Builders of small robot joints want to drive a hollow shaft directly, with cables running through its middle. A finished motor with its own housing, shaft and bearings is too long and heavy for this, so they need a frameless torque motor kit. It consists of a stationary ring for the joint's housing and a turning ring for its shaft. They order it from a catalogue, fit it on the bench, solder on their own leads and run it from their own inverter.

The joint's bearings carry all outside loads. Neither seat has a thread or a keyway. The joint is dry and closed, but its housing gets warm, and the inverter must be able to read the winding's temperature. The rings arrive loose and must stand handling.

The maker builds small electric motors. Its presses can't fill thermosetting resin sections thinner than 1.2 mm, and hardened tools are kept for pieces made in tens of thousands a year.

| Need | Target or limit |
|---|---|
| Housing bore | 50 mm H7, ending at a shoulder with a 48 mm opening |
| Shaft seat | 29.96 mm diameter, true within 0.02 mm |
| Continuous torque | 0.30 N m |
| Peak torque, for 1 s | 0.96 N m |
| Speed without load at 48 V DC | 6,850 rpm |
| Rated power | 210 W |
| Stationary ring, length without leads | 19 mm at most |
| Turning ring, length | 12 mm at most |
| Mass of both rings | 100 g at most |
| Housing temperature | up to 70 °C |
| Yearly volume | 5,000 kits |

# The design

**What the joint leaves me**

The shaft and the bore leave 10 mm of radius for the whole magnetic circuit. From the inside out I divide it into 1.15 rotor ring, 1.5 magnet, 0.45 air gap, 0.45 tooth shoe, 4.7 slot, 1.55 yoke and 0.2 resin. The hard cases are 0.96 N m at standstill, which heats the winding, and full speed, which heats the iron.

**Decisions**

1. **Twenty poles, to keep the iron thin.** Each pole's flux returns through the yoke and the rotor ring. Ten poles would double that flux, and both would need about 2.7 mm more in total, leaving 2.0 mm of slot. Twenty poles run at 6,850/60 × 10 = 1,142 Hz, so the stator needs thin electrical steel: 0.35 mm M270-35A. I estimate 10 W of core loss at full speed, still to be tested.

2. **Eighteen teeth, each with its own coil.** Three neighbouring coils form a group, with the middle one wound the other way. The winding factor is sin 100° × (1 + 2 cos 20°)/3 = 0.945. A distributed winding would cross its coils over one another and lengthen both heads.

3. **Separate teeth instead of a one-piece stator.** Neighbouring coils end up 0.25 mm apart, so no winding nozzle could pass between them in a closed ring. Each tooth is a stack of 23 sheets, 8.05 mm long. A tongue and groove with 0.05 mm of play locates it against the next. The tooth is 2.8 mm wide; at 3.1 mm the coils would collide.

4. **Twenty turns a tooth, with opposite groups in series.** A phase has 6 × 20 = 120 turns. I design for 58 mN m/A. This needs a gap field of 0.058/(3 × 0.945 × 120 × 0.00805 × 0.018) = 1.18 T at the fundamental. The magnets offer 1.39 × 1.5/1.9 = 1.10 T flat-topped, about 1.35 T at the fundamental before leakage. Parallel groups would halve the torque per ampere and double the speed, which the brief doesn't ask for.

5. **Wire of 0.55 mm in nested layers of 7, 6 and 7.** A group is one unbroken wire of about 1.85 m, with 0.0172 × 1.85/0.238 = 0.134 ohm. Four groups lie between two terminals: 0.54 ohm at 20 °C. Polyamide end caps carry the turns over the stack's ends, and a 0.13 mm epoxy powder coat lines the slots.

6. **A cast seat instead of an iron one.** Eighteen segments with play in their joints don't make a round 50 mm cylinder. The iron is therefore 49.6 mm across, and two resin rims, each 1.8 mm high, are cast over its ends to 50 js8. Heat-conducting epoxy also fills the winding and protects it. The presses can't fill a 0.2 mm film, so the resin is poured under vacuum into a mould with a ground core. The iron between the rims stays bare, where a silicone band draws the teeth onto the core.

7. **A ring board for the twelve wire ends.** The links between groups overlap round the ring. Loose wires would have to cross above the coils, so a six-layer FR4 board, 1.0 mm thick, carries the links and the star point. It also gives the buyer three large pads. A pocket in the resin under it takes a 0402 thermistor, which the inverter reads at two small pads by the board's inner edge.

8. **Surface magnets on a thin steel ring.** Embedded magnets would need steel outside them, and there is no radius for it. The twenty NdFeB blocks sit on milled flats. At 6,850 rpm each pulls 0.00048 × 0.0169 × 717² = 4.2 N on about 37 mm² of glue, or 0.11 MPa. Magnet epoxy still holds several MPa at 90 °C, so I leave out a sleeve. The magnets are 9.5 mm long and overhang the iron at both ends, which adds some flux. The ring is 42CrMo4: between the poles it carries 1.10 × 2.3/1.35 = 1.9 T before leakage, more than stainless steel takes.

9. **A guard ring for the loose rotor.** The magnets stand 1.5 mm proud of the steel and would chip in handling, though the brief wants rings that stand it. The rotor therefore travels inside a plain PA6 ring, 10.5 mm long, with a 37.2 mm bore that leaves 0.8 mm round the magnets' edges. Short strips of tape over both ends hold the rotor in it and leave the rotor's own bore free for the centring tool. At 39.6 mm across, the guard can stand on the board inside the solder pads, so the rotor slides straight out of it into the stator.

**Making the pieces at 5,000 kits a year**

- Laminations: 414 × 5,000 = 2.07 million a year, from a progressive die. Half-sheared pegs lock the sheets. The last sheet of each stack has holes instead, so that stacks part as they leave the die.
- End caps: 180,000 a year, injection moulded in PA6. The gate sits in a pocket, so its stub stays under the resin.
- Coil groups: wound tooth by tooth, with the turns crossing on the upper head.
- Rotor ring: 5,000 a year don't justify a hard tool. It is milled, bored and parted off from tempered tube, then drilled and nickel plated.
- Guard ring: turned, bored and parted off from PA6 tube, also without a hard tool.
- Board: etched, pressed, drilled and routed.
- Bought: magnets, thermistor, casting resin, magnet adhesive, solder and tape.

**From loose teeth to a packed kit**

1. Weld each interlocked stack down its back, coat it with powder and cure it, then glue on two end caps.
2. Wind three teeth from one wire, swinging each clear of the others in turn.
3. Slide the six groups together round the mould's core, close the band, cast and cure.
4. Strip and tin the leads, which now stand upright in the resin. Lower the board, with the thermistor already soldered to its underside, over them, glue it down and solder.
5. Glue the magnets to the ring, north and south outward in turn, and fill the foot of each gap between them with adhesive.
6. Tape the rotor into its guard and pack the rings apart. The buyer glues each to its seat and guides the rotor in with a firmly held centring tool, because the magnets snatch at the iron. The guard stands on the board until the rotor is through, and is lifted off before the leads are soldered on.

The kit has no cables. Once cast, the stator can't be repaired and is replaced whole.

**Check against the brief**

| Target | Verdict |
|---|---|
| Housing bore and shoulder | Met with a reservation: the 47.6 mm head clears the opening by 0.2 mm a side, but the largest js8 seat is 0.02 mm over the smallest bore, so some pairs need a warmed housing |
| Shaft seat | Met: 30 H7 bore, 0.04 to 0.06 mm of play for glue. At 0.96 N m the glue carries 64 N/895 mm² = 0.07 MPa here and 38 N/565 mm² = 0.07 MPa on the stator's rims, under a hundredth of a retaining adhesive's strength |
| 0.30 N m continuous | To be tested: 0.30/0.058 = 5.2 A, with 1.5 × 5.2² × 0.34 = 14 W in the copper at 90 °C, where a phase has 0.34 ohm |
| 0.96 N m for 1 s | To be tested: about 17 A. With one phase at its crest at standstill and the winding at 90 °C, 17² × 0.34 = 98 W heats 7.9 g of copper by about 32 K in that second |
| 6,850 rpm at 48 V | To be tested: 48/(1.155 × 0.058) = 717 rad/s, about 6,850 rpm |
| 210 W | Missed without phase advance: at 5.2 A the warm resistance takes 1.73 × 0.34 × 5.2 = 3.1 V, leaving about 6,400 rpm and 201 W, and inductance takes more. With phase advance, to be tested. The inverter has to supply it: can the buyer's do so, or would something under 201 W be enough? |
| Stationary ring 19 mm | Met: 16.4 mm over the solder |
| Turning ring 12 mm | Met: 9.9 mm |
| 100 g | Met: 87 g, without the guard's 2 g |
| Housing at 70 °C | To be tested: I estimate the winding 17 K above the housing at full speed. The PA6 caps' ageing at that heat needs a test too |
| 5,000 a year | To be tested: the tooling suits it, but winding and casting aren't timed yet |

**What I accept and what stays open**

- The air gap is 0.33 mm at the magnets' edges. Play in both seats and shaft run-out leave about 0.26 mm, before the tolerances of magnets and glue. Before release these have to be added up, and the rotor's largest diameter over the magnets limited to suit.
- The magnets have no sleeve of their own and can still chip if the rotor is handled outside its guard, so the brief's demand on handling is still open. Before release the guard has to be tried together with the centring tool, which isn't drawn yet. If magnets chip even so, they need a thin wrap, and the air gap has to be worked out anew.
- The one thermistor sits over a single coil and can miss another phase overheating at standstill. The inverter must limit each phase's current over time. The buyer has yet to say whether his does; if not, the board needs a thermistor for each phase, and the resin a pocket for each.
- The board's links for two of the phases lose an estimated 1 W each at peak current.
- Turns touch where they cross, with only their enamel between them.

design.py (build123d, millimetres) builds the pieces and their assembly, and ends with product, the parts list, where each made piece names the folder of its shop programs. Its other words: bodies: what moves as one, the first standing still; joins: how the copies of a body hold; joints: a tree, each at 0 in the pose drawn; after: joints that move first; loose: taken away before the rest moves; flexible: thin and springy; cables: drawn only; order: each copy with the way it comes from, and how far; show: about six seconds of the product at work; prop: only held or worked on; hosted: borne by the machine named in part_of; part_of: the larger machine; in_place: wound, tied or threaded where it sits; yearly: how many are made in a year; spec: the ratings, loads, sizes and flows of such a product; turn: leaves its place by turning; drives: what moves each axis.

FILE: design.py
"""Frameless servo kit, 50 x 8: a potted 18-tooth stator with its connection board, and a loose 20-pole rotor."""
import math

from build123d import *


# Stator. It stands on its lower winding head; the middle tooth of the first group lies along +x.
SEAT_D = 50.0  # js8 over the two cast rims, glued into the H7 bore of the host's housing
HEAD_D = 47.6
BORE_D = 36.2
STATOR_L = 16.4
TEETH = 18
TOOTH_PITCH = 360 / TEETH
GROUPS = 6  # of three coils each
GROUP_PITCH = 360 / GROUPS
SHEET = 0.35
SHEETS = 23
STACK_L = SHEET * SHEETS
STACK_Z0 = 2.8
STACK_Z1 = STACK_Z0 + STACK_L
STACK_MID = STACK_Z0 + STACK_L / 2

# Lamination
IRON_D = 49.6
SHOE_W = 4.6
SHOE_X = 18.55  # back of the shoe
TOOTH_W = 2.8
YOKE_X = 23.25  # floor of the slot
YOKE_FLAT_W = 6.4  # beyond it the yoke deepens toward the joint
TONGUE_AT, TONGUE_R, TONGUE_PLAY = 24.0, 0.35, 0.05
WELD_W, WELD_DEPTH = 2.4, 0.3
BEAD_R, BEAD_SUNK = 0.8, 0.1  # the laser seam's bead is drawn as a rib of each blank
PUNCH_R = 0.18  # corners of the punch
LOCK_PLACES = [(19.8, 0), (23.0, 0)]  # half-sheared pegs, each pressed into the pit of the next sheet
LOCK_D, LOCK_H, LOCK_TIGHT = 1.0, SHEET / 2, 0.01

# Insulation: a seamless coat of epoxy powder lines both slots of a welded stack, and runs round its edges under the end caps
COAT, COAT_ROOM = 0.13, 0.15  # the coat, and the room left for it
WIRE_ROOM = 0.2  # iron to wire
CAP_W, CAP_H, CAP_R = TOOTH_W + 2 * WIRE_ROOM, 0.8, 0.6  # the crown that the wire lies on
CAP_SEAT_W, CAP_SEAT_X = 1.6, 18.35  # it is glued on a bare strip of the tooth and on the shoe's front
PEG_D, PEG_H = 0.9, 0.15  # in the pits of the two locks
PRONG_W, PRONG_L = 0.5, 3.9
PRONG_PLAY = 0.1  # between the two prongs and the shoe
FRAME_W = SHOE_W + PRONG_PLAY + 2 * PRONG_W
CHANNEL_X0, CHANNEL_X1 = SHOE_X + WIRE_ROOM, YOKE_X - WIRE_ROOM  # the inner faces of the two cheeks
CHEEK_R0, CHEEK_R1 = 18.3, 23.65  # their backs, under the resin
CHEEK_W, CHEEK_H, CHEEK_CORNER_R = 6.0, 2.2, 1.0  # to the middle of the outer turns
CHEEK_ROOT_R = 0.25
WINDOW_W, SILL_H = 4.3, 0.45  # in the outer cheek, for the wire's way in
GATE_POCKET_W, GATE_POCKET_DEPTH, GATE_POCKET_R = 1.8, 0.5, 0.3  # in the crown's outer end: the gate's stub stays under the resin
GATE_X = CHEEK_R1 - GATE_POCKET_DEPTH
DRAFT = 0.5

# Winding: 20 turns a tooth in nested layers of 7, 6 and 7, which cross on the upper head
COPPER_D, WIRE_D = 0.55, 0.58  # bare, and over the enamel
WAY_W = 0.6  # the room that a wire takes
LANES, LANE_PITCH, LAYER_STEP = 7, 0.61, 0.52
LANE_X = (CHANNEL_X0 + CHANNEL_X1 - (LANES - 1) * LANE_PITCH) / 2
LEG_Y = [(CAP_W + WAY_W) / 2 + k * LAYER_STEP for k in range(3)]
FOOT_Z = [STACK_Z0 - CAP_H - WAY_W / 2 - k * LAYER_STEP for k in range(3)]
FOOT_R = [CAP_R + WAY_W / 2 + k * LAYER_STEP for k in range(3)]
CROWN_Z = [STACK_Z1 + CAP_H + rise for rise in (WAY_W / 2, 0.95, 1.55)]
CROWN_R = [FOOT_R[0], 1.1, 1.45]
EARLY_SHARE = (0.35, 0.45, 0.5)  # of a turn's step to its next lane, made in the bend that rises to the crown
STEP_UP_SHARE = {1: 0, 8: 0, 14: 0.75}  # the same for the first turn of each layer
CROWN_LIFT = {14: -0.25, 15: 0.3}  # turn 15 rides over turn 14
HEAD_Z = CROWN_Z[2] + CROWN_LIFT[15]
HANDS = (1, -1, 1)  # the three coils of a group; hand 1 goes down the +y flank
LEAD_IN_X = 23.21  # the wire comes down in the window of the cheek
LEAD_R, LEAD_Y = 0.6, 0.75
JUMPER_Z = HEAD_Z + WAY_W

# Connection board; angles run from +x
BOARD_T, BOARD_BORE_D = 1.0, 36.8
BOARD_Z0 = 14.6
BOARD_Z1 = BOARD_Z0 + BOARD_T
NOTCH_R, NOTCH_ANGLES = 0.6, (50, 230)
BAY_ANGLE, BAY_W, BAY_DEPTH = 290, 4.6, 0.6
JOINT_R = 21.0  # circle of the coil ends
JOINT_HOLE_D = 0.9
JOINT_SKEW = math.degrees(math.asin(LEAD_Y / JOINT_R))
START_ANGLES = [GROUP_PITCH * k - TOOTH_PITCH - JOINT_SKEW for k in range(GROUPS)]
END_ANGLES = [GROUP_PITCH * k + TOOTH_PITCH - JOINT_SKEW for k in range(GROUPS)]
PHASE_GROUPS = {"A": 1, "B": 5, "C": 0}  # the group that ends on each phase pad
WIRE_END_Z = BOARD_Z1 + 0.5  # the leads stay long until the board is on; they are drawn as cut back for soldering
SENSOR_R, SENSOR_ANGLE = 20.4, 300  # thermistor under the board, on the head of a middle coil
SENSOR_ROOM = (1.6, 3.0, 0.7)  # for a 0402 chip, 0.55 high at most, on its solder

# Solder; angles run from the wire that it holds
MOUND_W, MOUND_H, MOUND_EDGE_R = 1.7, 0.55, 0.5
PEAK_H = STATOR_L - BOARD_Z1
PAD_R0, PAD_R1, PAD_H, PAD_CORNER_R = 20.0, 23.3, 0.6, 0.55
MOUND_ARC = (-10.0, 3.0)
PHASE_ARCS = ((-12.0, 3.0), (-11.5, 5.5))  # mound and pad; the mound's land alone bears the peak current
PHASE_C_ARCS = ((-15.0, 0.3), (-20.0, -1.0))

# Potting
FILM = (SEAT_D - IRON_D) / 2
RIM_H = 1.8
BAND_Z0, BAND_Z1 = STACK_Z0 - FILM + RIM_H, STACK_Z1 + FILM - RIM_H  # the iron stays bare between the rims
FOOT_EDGE_R = 0.8
MOUTH_D, MOUTH_Z = 36.6, 12.5  # the bore opens toward the board
WINDING_ROOM = 0.64  # round a wire of the outer layer

# The potting's mould; a silicone band in it draws the teeth together on the core and keeps the middle of the iron bare
MOULD_D, MOULD_PLATE, BAND_T = 80, 10, 2.0
GATE_D = 2.0
VENT_D, VENT_L, VENT_WELL_D = 0.7, 2.0, 3.0  # the leads stand through the vents
DOWEL_D, DOWEL_R = 6, 33

# Rotor, about its own middle
ROTOR_BORE_D = 30.0  # H7, glued on the host's shaft
ROTOR_L = 9.9
ROTOR_FLATS = 32.3
ROTOR_CHAMFER = 0.2
POLES = 20
POLE_PITCH = 360 / POLES
INDEX_D, INDEX_Z, INDEX_ANGLE = 1.0, -3.5, 0
MAGNET_L, MAGNET_W, MAGNET_T = 9.5, 4.6, 1.5
MAGNET_CORNER_R, MAGNET_EDGE_R = 0.5, 0.25
ROTOR_R = ROTOR_FLATS / 2 + MAGNET_T
GLUE_H = 0.3  # the bead between two magnets; the film under them isn't drawn

# The rotor's guard for transport and fitting, drawn where it stands on the board, inside the solder; the rotor passes down through it
GUARD_BORE_D, GUARD_D, GUARD_L = 37.2, 39.6, 10.5

# The host's shaft, which the motor turns. It is no part of the kit; only its shoulder and the foot of its seat are drawn
SHAFT_PLAY, SHAFT_BORE_D, SHAFT_SEAT_L = 0.04, 29.0, 1.2
SHOULDER_D, SHOULDER_H = 31.2, 0.4

POSE_HEADING, POSE_ROLL, POSE_SHIFT = 230, 1.5, 0.4
POSE_Z = ROTOR_R + 0.05
SINK = POSE_Z + POSE_SHIFT - STACK_MID

UPWARD, DOWNWARD = (Align.CENTER, Align.CENTER, Align.MIN), (Align.CENTER, Align.CENTER, Align.MAX)


def polar(r, angle, z=0.0):
    return Vector(r * math.cos(math.radians(angle)), r * math.sin(math.radians(angle)), z)


def segment_outline():
    """Shoe, tooth and yoke of one segment, with the weld seam down its back."""
    joint = TOOTH_PITCH / 2
    half = [(BORE_D / 2 - 1, SHOE_W / 2), (SHOE_X, SHOE_W / 2), (SHOE_X, TOOTH_W / 2), (YOKE_X, TOOTH_W / 2),
            (YOKE_X, YOKE_FLAT_W / 2), tuple(polar(YOKE_X, joint))[:2], tuple(polar(IRON_D / 2 + 1, joint))[:2]]
    hollow_r = WELD_W ** 2 / (8 * WELD_DEPTH) + WELD_DEPTH / 2
    with BuildSketch(mode=Mode.PRIVATE) as outline:
        Polygon(*[(x, -y) for x, y in half], *half[::-1], align=None)
        Circle(IRON_D / 2, mode=Mode.INTERSECT)
        Circle(BORE_D / 2, mode=Mode.SUBTRACT)
        with Locations((IRON_D / 2 - WELD_DEPTH + hollow_r, 0)):
            Circle(hollow_r, mode=Mode.SUBTRACT)
        with Locations((IRON_D / 2 - BEAD_SUNK - BEAD_R, 0)):
            Circle(BEAD_R)
    return outline.sketch


def blank_outline():
    with BuildSketch(mode=Mode.PRIVATE) as sheet:
        add(segment_outline())
        tooth = [v for v in sheet.vertices() if v.X < YOKE_X + 0.01 and abs(v.Y) < YOKE_FLAT_W / 2 - 0.01]
        hairline = sheet.vertices().sort_by(lambda v: abs(v.Y))[-2:]
        fillet(tooth + hairline, PUNCH_R)
        with Locations(polar(TONGUE_AT, TOOTH_PITCH / 2)):
            Circle(TONGUE_R)
        with Locations(polar(TONGUE_AT, -TOOTH_PITCH / 2)):
            Circle(TONGUE_R + TONGUE_PLAY, mode=Mode.SUBTRACT)
    return sheet.sketch


def make_lamination():
    with BuildPart() as lamination:
        extrude(blank_outline(), amount=SHEET)
        with Locations(*LOCK_PLACES):
            Cylinder(LOCK_D / 2, LOCK_H, align=UPWARD, mode=Mode.SUBTRACT)
            with Locations((0, 0, SHEET)):
                Cylinder((LOCK_D + LOCK_TIGHT) / 2, LOCK_H, align=UPWARD)
    return lamination.part


def make_end_lamination():
    """The top sheet has holes in place of pegs, so that the stacks part as they leave the die."""
    with BuildPart() as lamination:
        extrude(blank_outline(), amount=SHEET)
        with Locations(*LOCK_PLACES):
            Hole(LOCK_D / 2)
    return lamination.part


def head_outline(width, z0, z1, radius):
    """A rectangle with two round upper corners, as seen from the bore."""
    with BuildSketch(mode=Mode.PRIVATE) as outline:
        with Locations((0, z0)):
            Rectangle(width, z1 - z0, align=(Align.CENTER, Align.MIN))
        fillet(outline.vertices().group_by(Axis.Y)[-1], radius)
    return outline.sketch


def cap_body():
    """Lies on the end of a stack (z = 0): a crown between two cheeks, the frame over the tooth's face, and two prongs astride the shoe."""
    cheek = head_outline(CHEEK_W, 0, CHEEK_H, CHEEK_CORNER_R)
    with BuildPart(mode=Mode.PRIVATE) as body:
        extrude(Plane.YZ.offset(CHANNEL_X0) * cheek, amount=-1)
        extrude(Plane.YZ.offset(CHANNEL_X1) * cheek, amount=1)
        extrude(Plane.YZ.offset(CHANNEL_X0) * head_outline(CAP_W, 0, CAP_H, CAP_R), amount=CHANNEL_X1 - CHANNEL_X0)
        with BuildSketch():
            Circle(CHEEK_R1)
            Circle(CHEEK_R0, mode=Mode.SUBTRACT)
        extrude(amount=CHEEK_H, mode=Mode.INTERSECT)
        with BuildSketch() as frame:
            with Locations((CHANNEL_X0, 0)):
                Rectangle(2, FRAME_W, align=(Align.MAX, Align.CENTER))
            Circle(BORE_D / 2, mode=Mode.SUBTRACT)
        extrude(amount=CAP_H)
        with BuildSketch():
            add(frame.sketch)
            Rectangle(IRON_D, SHOE_W + PRONG_PLAY, mode=Mode.SUBTRACT)
        extrude(amount=-PRONG_L, taper=DRAFT)
    return body.part


def make_end_cap():
    with BuildPart() as cap:
        add(cap_body())
        with BuildSketch(Plane.YZ.offset(CHANNEL_X1)):
            with Locations((0, SILL_H)):
                Rectangle(WINDOW_W, CHEEK_H, align=(Align.CENTER, Align.MIN))
            add(head_outline(CAP_W, 0, CAP_H, CAP_R), mode=Mode.SUBTRACT)
        extrude(amount=1, mode=Mode.SUBTRACT)
        with BuildSketch():  # room for the coat
            with Locations((CAP_SEAT_X, 0)):
                Rectangle(CHANNEL_X0 - CAP_SEAT_X, SHOE_W + PRONG_PLAY, align=(Align.MIN, Align.CENTER))
            with Locations((CHANNEL_X0, 0)):
                Rectangle(CHEEK_R1 - CHANNEL_X0, CHEEK_W, align=(Align.MIN, Align.CENTER))
            Rectangle(IRON_D, CAP_SEAT_W, mode=Mode.SUBTRACT)
        extrude(amount=COAT_ROOM, mode=Mode.SUBTRACT)
        on_cheek = cap.edges().filter_by_position(Axis.X, CHANNEL_X0 - 0.01, CHANNEL_X0 + 0.01)
        fillet([e for e in on_cheek if abs(e.center().Y) < CAP_W / 2 + 0.01 and COAT_ROOM + 0.01 < e.center().Z < CAP_H + 0.01], CHEEK_ROOT_R)
        with Locations(*LOCK_PLACES):
            Cylinder(PEG_D / 2, PEG_H, align=DOWNWARD)
        with BuildSketch():  # the gate's pocket, which also leaves a flat on the outer peg
            with Locations((CHEEK_R1, 0)):
                RectangleRounded(2 * GATE_POCKET_DEPTH, GATE_POCKET_W, GATE_POCKET_R)
        extrude(amount=CAP_H, both=True, mode=Mode.SUBTRACT)
    return cap.part


# A wire is a list of corners, each with its radius and its sidestep: while it goes round the corner,
# the wire moves over by the sidestep toward its next lane.
def corner(x, y, z, radius=LEAD_R, sidestep=0.0):
    return Vector(x, y, z), radius, Vector(sidestep, 0, 0)


def coil_corners(hand):
    """One coil: down behind its upper head, twenty turns inward, outward and inward again, and up at the bore."""
    last = LANES - 1
    legs = [(last - i, 0) for i in range(LANES)] + [(i + 0.5, 1) for i in range(last)] + [(last - i, 2) for i in range(LANES)]
    corners, (x0, y0, rising_r) = [corner(LEAD_IN_X, 0, JUMPER_Z)], (LEAD_IN_X, 0, LEAD_R)
    for turn, (lane, layer) in enumerate(legs, 1):
        x, y, z = LANE_X + lane * LANE_PITCH, hand * LEG_Y[layer], CROWN_Z[layer] + CROWN_LIFT.get(turn, 0)
        early = (x - x0) * STEP_UP_SHARE.get(turn, EARLY_SHARE[layer])
        corners += [corner(x0, y0, z, rising_r, early), corner(x0 + early, y, z, CROWN_R[layer], x - x0 - early),
                    corner(x, y, FOOT_Z[layer], FOOT_R[layer]), corner(x, -y, FOOT_Z[layer], FOOT_R[layer])]
        x0, y0, rising_r = x, -y, CROWN_R[layer]
    top = Vector(x0, y0, JUMPER_Z)
    corners.append(corner(*top))
    if hand < 0:  # this jumper first runs out along the slot, past the next coil's last leg
        slot = polar(1, TOOTH_PITCH / 2)
        corners.append(corner(*top + slot * slot.dot(polar(LEAD_IN_X, TOOTH_PITCH) - top)))
    return corners


def turned(corners, angle):
    return [(point.rotate(Axis.Z, angle), radius, sidestep.rotate(Axis.Z, angle)) for point, radius, sidestep in corners]


def group_corners():
    """One unbroken wire from the board, round three neighbouring teeth, and back to the board."""
    lead = [corner(JOINT_R, 0, JUMPER_Z), corner(JOINT_R, 0, WIRE_END_Z)]
    coils = [c for k, hand in enumerate(HANDS) for c in turned(coil_corners(hand), (k - 1) * TOOTH_PITCH)]
    return turned(lead, START_ANGLES[0])[::-1] + coils + turned(lead, END_ANGLES[0])


def wire_bends(corners):
    """For each bend, which is a quarter turn: where it begins, the way in, where it ends, the way out, its radius and its sidestep."""
    for (before, _, step_before), (point, radius, step), (after, _, _) in zip(corners, corners[1:], corners[2:]):
        way_in, way_out = (point - before - step_before).normalized(), (after - point - step).normalized()
        yield point - way_in * radius, way_in, point + step + way_out * radius, way_out, radius, step


def wire(corners, diameter):
    """A round wire along its corners."""
    edges, at = [], corners[0][0] + corners[0][2]
    for begin, way_in, finish, way_out, radius, sidestep in wire_bends(corners):
        edges.append(Edge.make_line(at, begin))
        if sidestep.length > 1e-6:
            handle = 0.552 * radius  # of a quarter circle
            edges.append(Edge.make_bezier(begin, begin + way_in * handle, finish - way_out * handle, finish))
        else:
            edges.append(Edge.make_tangent_arc(begin, way_in, finish))
        at = finish
    path = Wire(edges + [Edge.make_line(at, corners[-1][0])])
    with BuildPart(mode=Mode.PRIVATE) as bent:
        with BuildSketch(Plane(path @ 0, z_dir=path % 0)) as section:
            Circle(diameter / 2)
        sweep(section.sketch, path)
    return bent.part


def make_coil_group():
    return wire(group_corners(), WIRE_D)


def board_outline():
    with BuildSketch(mode=Mode.PRIVATE) as outline:
        Circle(HEAD_D / 2)
        Circle(BOARD_BORE_D / 2, mode=Mode.SUBTRACT)
        with Locations(*[polar(HEAD_D / 2, angle) for angle in NOTCH_ANGLES]):
            Circle(NOTCH_R, mode=Mode.SUBTRACT)
        with Locations(Location(polar(BOARD_BORE_D / 2 + BAY_DEPTH - 1, BAY_ANGLE), BAY_ANGLE)):
            RectangleRounded(2, BAY_W, BAY_DEPTH, mode=Mode.SUBTRACT)
    return outline.sketch


def make_connection_board():
    with BuildPart() as board:
        extrude(board_outline(), amount=BOARD_T)
        with Locations(*[polar(JOINT_R, angle, BOARD_T) for angle in START_ANGLES + END_ANGLES]):
            Hole(JOINT_HOLE_D / 2)
    return board.part


def mound_outline(arc):
    """The long land round a wire at +x."""
    with BuildSketch(mode=Mode.PRIVATE) as land:
        SlotArc(Edge.make_three_point_arc(*[polar(JOINT_R, a) for a in (arc[0], sum(arc) / 2, arc[1])]), MOUND_W)
    return land.sketch


def pad_outline(arc):
    """The wide land that takes a phase lead."""
    with BuildSketch(mode=Mode.PRIVATE) as land:
        Polygon((0, 0), *[polar(2 * PAD_R1, a) for a in arc], align=None)
        Circle(PAD_R1, mode=Mode.INTERSECT)
        Circle(PAD_R0, mode=Mode.SUBTRACT)
        fillet(land.vertices(), PAD_CORNER_R)
    return land.sketch


def domed(outline, height):
    with BuildPart(mode=Mode.PRIVATE) as dome:
        extrude(outline, amount=height)
        fillet(dome.edges().group_by(Axis.Z)[-1], MOUND_EDGE_R)
    return dome.part


def solder(mound_arc, pad_arc=None):
    """Solder on the board's top (z = 0): it peaks over the wire's end and fills the plated hole."""
    with BuildPart(mode=Mode.PRIVATE) as joint:
        add(domed(mound_outline(mound_arc), MOUND_H))
        if pad_arc:
            add(domed(pad_outline(pad_arc), PAD_H))
        with BuildSketch(Plane.XZ.shift_origin((JOINT_R, 0, 0))):
            with BuildLine():
                Polyline((0.15, PEAK_H), (0, PEAK_H), (0, -BOARD_T), (JOINT_HOLE_D / 2, -BOARD_T), (JOINT_HOLE_D / 2, 0), (PEAK_H - 0.1, 0))
                TangentArc((0.15, PEAK_H), (PEAK_H - 0.1, 0), tangent=(1, -0.5))
            make_face()
        revolve(axis=Axis((JOINT_R, 0, 0), (0, 0, 1)))
        with Locations((JOINT_R, 0, WIRE_END_Z - BOARD_Z1)):
            Cylinder(WIRE_D / 2, 2 * BOARD_T, align=DOWNWARD, mode=Mode.SUBTRACT)
    return joint.part


def make_solder_mound():
    return solder(MOUND_ARC)


def make_phase_solder():
    return solder(*PHASE_ARCS)


def make_phase_c_solder():
    return solder(*PHASE_C_ARCS)


def stator_body():
    """The outside of the casting: two winding heads, a rim over each end of the iron, and the flat seat of the board with the thermistor's pocket."""
    bore, head, seat = BORE_D / 2, HEAD_D / 2, SEAT_D / 2
    low, high, bare = STACK_Z0 - FILM, STACK_Z1 + FILM, IRON_D / 2 - 2 * WELD_DEPTH
    with BuildPart(mode=Mode.PRIVATE) as body:
        with BuildSketch(Plane.XZ) as section:
            Polygon((bore, 0), (head, 0), (head, low), (seat, low), (seat, BAND_Z0), (bare, BAND_Z0), (bare, BAND_Z1), (seat, BAND_Z1),
                    (seat, high), (head, high), (head, BOARD_Z0), (MOUTH_D / 2, BOARD_Z0), (bore, MOUTH_Z), align=None)
            fillet(section.vertices().group_by(Axis.Y)[0], FOOT_EDGE_R)
        revolve(axis=Axis.Z)
        with Locations(Location(polar(SENSOR_R, SENSOR_ANGLE, BOARD_Z0), SENSOR_ANGLE)):
            Box(*SENSOR_ROOM, align=DOWNWARD, mode=Mode.SUBTRACT)
    return body.part


def wound_tooth():
    """The outside of a coated tooth with its caps and its winding. The resin that soaks in between the turns and into the caps' recesses isn't drawn"""
    skin = WINDING_ROOM / 2
    with BuildPart(mode=Mode.PRIVATE) as tooth:
        extrude(Plane.XY.offset(STACK_Z0) * segment_outline(), amount=STACK_L)
        add([place * cap_body() for place in CAP_PLACES])
        with Locations(*CAP_PLACES), Locations((CHANNEL_X0, 0, 0)):  # the prongs lie open to the bore
            Box(2, FRAME_W, PRONG_L, align=(Align.MAX, Align.CENTER, Align.MAX))
        with Locations((CHANNEL_X1, 0, STACK_MID)):  # the coat on the yoke
            Box(WIRE_ROOM, CHEEK_W, STACK_L, align=(Align.MIN, Align.CENTER, Align.CENTER))
        with BuildSketch(Plane.YZ.offset(CHANNEL_X0)):
            add(head_outline(2 * (LEG_Y[2] + skin), STACK_MID, HEAD_Z + skin, CROWN_R[2] + skin))
            add(head_outline(2 * (LEG_Y[2] + skin), -STACK_MID, skin - FOOT_Z[2], FOOT_R[2] + skin), rotation=180)
        extrude(amount=CHANNEL_X1 - CHANNEL_X0)
    return tooth.part


def loose_lengths():
    """The wire of a group outside its coils: the two leads and the two jumpers, each from the coil that it leaves to the one that it enters."""
    corners = group_corners()
    high = [k for k, (point, _, _) in enumerate(corners) if point.Z >= JUMPER_Z]
    starts = [k for k in high if k - 1 not in high]
    ends = [k for k in high if k + 1 not in high]
    return [wire(corners[max(a - 1, 0):b + 2], WAY_W) for a, b in zip(starts, ends)]


def make_potting():
    tooth, lengths = wound_tooth(), loose_lengths()
    with BuildPart() as potting:
        add(stator_body())
        add([place * tooth for place in TOOTH_PLACES], mode=Mode.SUBTRACT)
        add([place * length for place in GROUP_PLACES for length in lengths], mode=Mode.SUBTRACT)
    return potting.part


def potting_mould():
    """The maker's tool for the potting, as base and lid. The core is ground to the bore, and the two rim seats to the middle of 50 js8,
    since their film of resin is too thin to shrink. The resin rises under vacuum from the gate at the foot."""
    with BuildPart(mode=Mode.PRIVATE) as mould:
        with Locations((0, 0, -MOULD_PLATE)):
            Cylinder(MOULD_D / 2, BOARD_Z0 + 2 * MOULD_PLATE, align=UPWARD)
        add(stator_body(), mode=Mode.SUBTRACT)
        with BuildSketch(Plane.XY.offset(BAND_Z0)):
            Circle(IRON_D / 2 + BAND_T)
            Circle(HEAD_D / 2, mode=Mode.SUBTRACT)
        extrude(amount=BAND_Z1 - BAND_Z0, mode=Mode.SUBTRACT)
        with Locations(polar(JOINT_R, TOOTH_PITCH / 2)):
            Cylinder(GATE_D / 2, MOULD_PLATE, align=DOWNWARD, mode=Mode.SUBTRACT)
        with Locations(*[polar(JOINT_R, angle, BOARD_Z0 + MOULD_PLATE) for angle in START_ANGLES + END_ANGLES]):
            CounterBoreHole(VENT_D / 2, VENT_WELL_D / 2, MOULD_PLATE - VENT_L, depth=MOULD_PLATE)
        with PolarLocations(DOWEL_R, 2):
            Hole(DOWEL_D / 2)
    with BuildPart(mode=Mode.PRIVATE) as below:  # it parts at the band, and its core at the foot of the bore's mouth
        with Locations((0, 0, STACK_MID)):
            Cylinder(MOULD_D, MOULD_D, align=DOWNWARD)
            Cylinder(JOINT_R, MOUTH_Z - STACK_MID, align=UPWARD)
    return mould.part & below.part, mould.part - below.part


def make_rotor_ring():
    with BuildPart() as ring:
        with BuildSketch():
            RegularPolygon(ROTOR_FLATS / 2, POLES, major_radius=False, rotation=POLE_PITCH / 2)
            Circle(ROTOR_BORE_D / 2, mode=Mode.SUBTRACT)
        extrude(amount=ROTOR_L / 2, both=True)
        chamfer(ring.edges().filter_by(GeomType.CIRCLE), ROTOR_CHAMFER)
        with Locations(Plane(polar(ROTOR_FLATS / 2, INDEX_ANGLE, INDEX_Z), z_dir=polar(1, INDEX_ANGLE))):
            Hole(INDEX_D / 2, depth=ROTOR_FLATS - ROTOR_BORE_D)
    return ring.part


def make_magnet():
    """Its glued face is x = 0; it is magnetised along x."""
    with BuildPart() as magnet:
        with BuildSketch(Plane.YZ):
            RectangleRounded(MAGNET_W, MAGNET_L, MAGNET_CORNER_R)
        extrude(amount=MAGNET_T)
        ends = magnet.edges().group_by(Axis.X)
        fillet(ends[0] + ends[-1], MAGNET_EDGE_R)
    return magnet.part


def make_adhesive_bead():
    """Fills the foot of the gap between two magnets, over the ring's corner at +x."""
    flank = [Vector(ROTOR_FLATS / 2 + rise, MAGNET_W / 2).rotate(Axis.Z, -POLE_PITCH / 2) for rise in (0, GLUE_H)]
    corner = (ROTOR_FLATS / 2 / math.cos(math.radians(POLE_PITCH / 2)), 0)
    with BuildPart() as bead:
        with BuildSketch():
            Polygon(corner, *[(p.X, p.Y) for p in flank], *[(p.X, -p.Y) for p in flank[::-1]], align=None)
        extrude(amount=MAGNET_L / 2 - MAGNET_EDGE_R, both=True)
    return bead.part


def make_guard_ring():
    """Covers the magnets until the rotor is in the stator. The tape that holds the rotor in it isn't drawn."""
    with BuildPart() as guard:
        Cylinder(GUARD_D / 2, GUARD_L, align=UPWARD)
        Cylinder(GUARD_BORE_D / 2, GUARD_L, align=UPWARD, mode=Mode.SUBTRACT)
    return guard.part


def make_host_shaft():
    """It runs on the stator's axis, and its shoulder stops the rotor in the middle of the iron."""
    bore, seat, z = SHAFT_BORE_D / 2, (ROTOR_BORE_D - SHAFT_PLAY) / 2, STACK_MID - ROTOR_L / 2
    with BuildPart() as shaft:
        with BuildSketch(Plane.XZ) as section:
            Polygon((bore, z - SHOULDER_H), (SHOULDER_D / 2, z - SHOULDER_H), (SHOULDER_D / 2, z), (seat, z),
                    (seat, z + SHAFT_SEAT_L), (bore, z + SHAFT_SEAT_L), align=None)
            chamfer(section.vertices().group_by(Axis.Y)[-1].sort_by(Axis.X)[-1], ROTOR_CHAMFER)
        revolve(axis=Axis.Z)
    return shaft.part


ROTOR_AXIS = polar(1, POSE_HEADING)
TIP_AXIS = polar(1, POSE_HEADING + 90)
POSE = Plane(ROTOR_AXIS * POSE_SHIFT + (0, 0, POSE_Z), x_dir=TIP_AXIS, z_dir=ROTOR_AXIS).location * Rot(0, 0, POSE_ROLL)
TOOTH_PLACES = [Rot(0, 0, (k - 1) * TOOTH_PITCH) for k in range(TEETH)]
CAP_PLACES = [Pos(0, 0, STACK_MID) * Rot(turn, 0, 0) * Pos(0, 0, STACK_L / 2) for turn in (0, 180)]
GROUP_PLACES = [Rot(0, 0, k * GROUP_PITCH) for k in range(GROUPS)]
PLAIN_JOINTS = START_ANGLES + [a for k, a in enumerate(END_ANGLES) if k not in PHASE_GROUPS.values()]

if __name__ == "__main__":
    lamination, end_lamination = make_lamination(), make_end_lamination()
    end_cap, coil_group = make_end_cap(), make_coil_group()
    solder_mound, phase_solder = make_solder_mound(), make_phase_solder()
    magnet, adhesive_bead = make_magnet(), make_adhesive_bead()
    assembly = Compound(children=[
        *[tooth * Pos(0, 0, STACK_Z0 + k * SHEET) * lamination for tooth in TOOTH_PLACES for k in range(SHEETS - 1)],  # Lamination
        *[tooth * Pos(0, 0, STACK_Z1 - SHEET) * end_lamination for tooth in TOOTH_PLACES],  # End lamination
        *[tooth * end * end_cap for tooth in TOOTH_PLACES for end in CAP_PLACES],  # End cap
        *[group * coil_group for group in GROUP_PLACES],  # Coil group
        Location((0, 0, 0)) * make_potting(),  # Potting-1
        Location((0, 0, BOARD_Z0)) * make_connection_board(),  # Connection board-1
        *[Location((0, 0, BOARD_Z1), angle) * solder_mound for angle in PLAIN_JOINTS],  # Solder mound
        *[Location((0, 0, BOARD_Z1), END_ANGLES[PHASE_GROUPS[phase]]) * phase_solder for phase in "AB"],  # Phase solder
        Location((0, 0, BOARD_Z1), END_ANGLES[PHASE_GROUPS["C"]]) * make_phase_c_solder(),  # Phase C solder-1
        POSE * make_rotor_ring(),  # Rotor ring-1
        *[POSE * Rot(0, 0, k * POLE_PITCH) * Pos(ROTOR_FLATS / 2, 0, 0) * magnet for k in range(POLES)],  # Magnet
        *[POSE * Rot(0, 0, (k + 0.5) * POLE_PITCH) * adhesive_bead for k in range(POLES)],  # Adhesive bead
        Location((0, 0, 0)) * make_host_shaft(),  # Host shaft-1
        Location((0, 0, BOARD_Z1)) * make_guard_ring(),  # Guard ring-1
    ])


def copies(piece, count, first=1):
    return [f"{piece}-{first + k}" for k in range(count)]


def tooth_copies(k):
    """The sheets of tooth k from the bottom up, and its upper and lower cap."""
    return copies("Lamination", SHEETS - 1, k * (SHEETS - 1) + 1) + [f"End lamination-{k + 1}"], copies("End cap", 2, 2 * k + 1)


def tooth_joins(k):
    sheets, caps = tooth_copies(k)
    return [*[[a, b, "weld"] for a, b in zip(sheets, sheets[1:])],  # one laser seam down the back of the interlocked stack
            [caps[0], sheets[-1], "glue"], [caps[1], sheets[0], "glue"],
            *[["Potting-1", cast_in, "glue"] for cast_in in (sheets[0], sheets[-1], *caps)]]


def tooth_steps(k):
    """The die presses each blank onto the one before, and gives off whole stacks; these are welded, coated and capped."""
    sheets, caps = tooth_copies(k)
    return {"group": f"tooth {k + 1}", "steps": [
        {"put": sheets[:1]}, *[{"put": [sheet], "from": UP, "travel": 2} for sheet in sheets[1:]],
        {"put": caps[:1], "from": UP, "travel": 6}, {"put": caps[1:], "from": DOWN, "travel": 6}]}


def group_steps(k):
    """The winder swings each of three teeth out of their row in turn and backs its cheeks with steel jaws; the row is then closed up."""
    return {"group": f"group {k + 1}", "steps": [
        {"put": [f"@tooth {3 * k + 3}"]}, *[{"put": [f"@tooth {3 * k + n}"], "from": UP, "travel": 18} for n in (2, 1)],
        {"put": [COILS[k]], "in_place": "wound"}]}


UP, DOWN = [0, 0, 1], [0, 0, -1]
COILS, MAGNETS, BEADS = copies("Coil group", GROUPS), copies("Magnet", POLES), copies("Adhesive bead", POLES)
SOLDER = copies("Solder mound", len(PLAIN_JOINTS)) + copies("Phase solder", 2) + ["Phase C solder-1"]
SOLDERED_COILS = COILS + [coil for k, coil in enumerate(COILS) if k not in PHASE_GROUPS.values()] + [COILS[k] for k in PHASE_GROUPS.values()]
TIN = {"bought": "solder Sn96.5Ag3Cu0.5", "material": "tin", "finish": "bright tin"}  # bought as wire and melted on its land
# Strip to EN 10106, bought annealed and with its C5 insulation on both sides
CORE_STEEL = {"material": "electrical steel M270-35A", "finish": "steel"}

product = {
    "name": "Frameless torque motor kit",
    "yearly": 5000,
    "part_of": "robot joint",
    "pieces": {
        "Lamination": {"folder": "lamination", **CORE_STEEL},
        "End lamination": {"folder": "end_lamination", **CORE_STEEL},
        "End cap": {"folder": "end_cap", "material": "PA6", "finish": "#b9bcb8 plastic"},
        # Soft enamelled wire that bends while it is wound on its teeth; it is no spring, and rigid once cast in
        "Coil group": {"folder": "coil_group", "material": "copper", "finish": "#b5532a enamelled copper", "flexible": True},
        # Only the resin is bought. The maker pours it into his own mould, drawn above; the shop's moulding presses fill no 0.2 film.
        "Potting": {"bought": "heat-conducting epoxy casting resin", "material": "resin", "finish": "translucent #9a9298 plastic"},
        "Connection board": {"folder": "connection_board", "material": "FR4", "finish": "#2f5f58 plastic"},
        "Solder mound": TIN,
        "Phase solder": TIN,
        "Phase C solder": TIN,
        "Rotor ring": {"folder": "rotor_ring", "material": "alloy steel 42CrMo4", "finish": "nickel"},
        "Magnet": {"bought": "NdFeB block magnet N48SH 9.5 x 4.6 x 1.5, nickel plated", "material": "NdFeB", "finish": "nickel", "grams": 0.48},
        "Adhesive bead": {"bought": "epoxy resin adhesive for magnets", "material": "resin", "finish": "#3b3126 plastic"},
        "Host shaft": {"bought": "hollow shaft of the host's joint, seat 30", "material": "steel", "finish": "clear", "prop": True},
        "Guard ring": {"folder": "guard_ring", "material": "PA6", "finish": "translucent #dcdcd4 plastic"},
    },
    "bodies": {"stator": ["Potting-1"], "host shaft": ["Host shaft-1"], "rotor": ["Rotor ring-1", *MAGNETS, *BEADS],
               "guard": ["Guard ring-1"]},
    "joins": [
        *[join for k in range(TEETH) for join in tooth_joins(k)],
        *[["Potting-1", coil, "glue"] for coil in COILS],
        *[[tin, other, "solder"] for tin, coil in zip(SOLDER, SOLDERED_COILS) for other in (coil, "Connection board-1")],
        ["Potting-1", "Connection board-1", "glue"],  # heat-conducting epoxy, which also fills the thermistor's pocket
        *[[glued, "Rotor ring-1", "glue"] for glued in MAGNETS + BEADS],  # north and south outward in turn
    ],
    "joints": [
        # The motor's one axis, endless. The host's bearings carry the shaft and keep the air gap.
        {"name": "rotor", "type": "hinge", "on": "stator", "moves": "host shaft", "at": [0, 0, STACK_MID], "axis": UP, "hosted": True,
         "after": {"fit.turn": -90, "fit.slide": -SINK}},
        # The kit comes loose. The rotor is drawn on edge, though it comes lying level in its guard: the fitter stands both on the board
        # and lets the rotor down onto the shaft's shoulder, where he glues it.
        {"name": "fit", "type": "turn-slide", "on": "host shaft", "moves": "rotor", "at": [0, 0, POSE_Z], "axis": UP, "about": TIP_AXIS,
         "range": {"slide": [-SINK, 20], "turn": [-90, 0]}, "after": {"fit.turn": -90}, "loose": True},
        # The guard only stands on the board; the fitter lifts it off once the rotor is in.
        {"name": "guard", "type": "turn-slide", "on": "stator", "moves": "guard", "at": [0, 0, BOARD_Z1], "axis": UP, "about": UP,
         "range": {"slide": [0, 20], "turn": [0, 90]}, "loose": True},
    ],
    # Direct drive: 58 mN m an ampere, 0.54 ohm between two pads, 6,850 rpm at 48 V without load.
    "drives": [{"joint": "rotor", "by": ["Coil group-1", "Magnet-1"], "rated": 0.30, "peak": 0.96, "speed": 6850 * 6}],
    # The Hall lands take 5 V but stay bare. The kit has no leads, brake or encoder: the host's leads are soldered to the pads,
    # and its inverter limits speed, temperature and each phase's current over time, and cuts the torque at a stop.
    "cables": [],
    "order": [
        *[tooth_steps(k) for k in range(TEETH)],
        *[group_steps(k) for k in range(GROUPS)],
        # The six groups are set round the core of the potting mould, where a band draws them together.
        {"put": [f"@group {GROUPS}"]},
        *[{"put": [f"@group {k}"], "from": UP, "travel": 22} for k in range(GROUPS - 1, 0, -1)],
        {"put": ["Potting-1"], "in_place": "poured"},
        # The twelve leads now stand fast and upright in the resin; stripped and tinned, they pilot the board down onto its flat seat.
        {"put": ["Connection board-1"], "from": UP, "travel": 6},
        {"put": SOLDER, "in_place": "poured"},
        {"group": "rotor", "steps": [
            {"put": ["Rotor ring-1"]},
            *[{"put": [m], "from": (POSE * Rot(0, 0, k * POLE_PITCH)).x_axis.direction, "travel": 5} for k, m in enumerate(MAGNETS)],
            {"put": BEADS, "in_place": "poured"}]},
        # Stator and rotor are packed apart, the rotor in its guard; the last three steps are the customer's.
        {"put": ["Host shaft-1"], "from": UP, "travel": 20},
        {"put": ["Guard ring-1"], "from": UP, "travel": 20},
        {"put": ["@rotor"], "from": UP, "travel": 20},
    ],
    "show": [{"move": {"fit.turn": -90}, "seconds": 1.2}, {"move": {"fit.slide": -SINK}, "seconds": 1},
             {"move": {"guard.slide": 20}, "seconds": 1},
             {"move": {"rotor": 360}, "seconds": 2.5}, {"move": {"rotor": 180}, "seconds": 1.5}],
    # 87 g for the two rings and 2 g for the guard
    "spec": {"size": [SEAT_D, SEAT_D, POSE_Z + ROTOR_R], "grams": 89, "volts": 48, "watts": 210,
             "loads": [{"joint": "rotor", "newton_metres": 0.96}]},
}
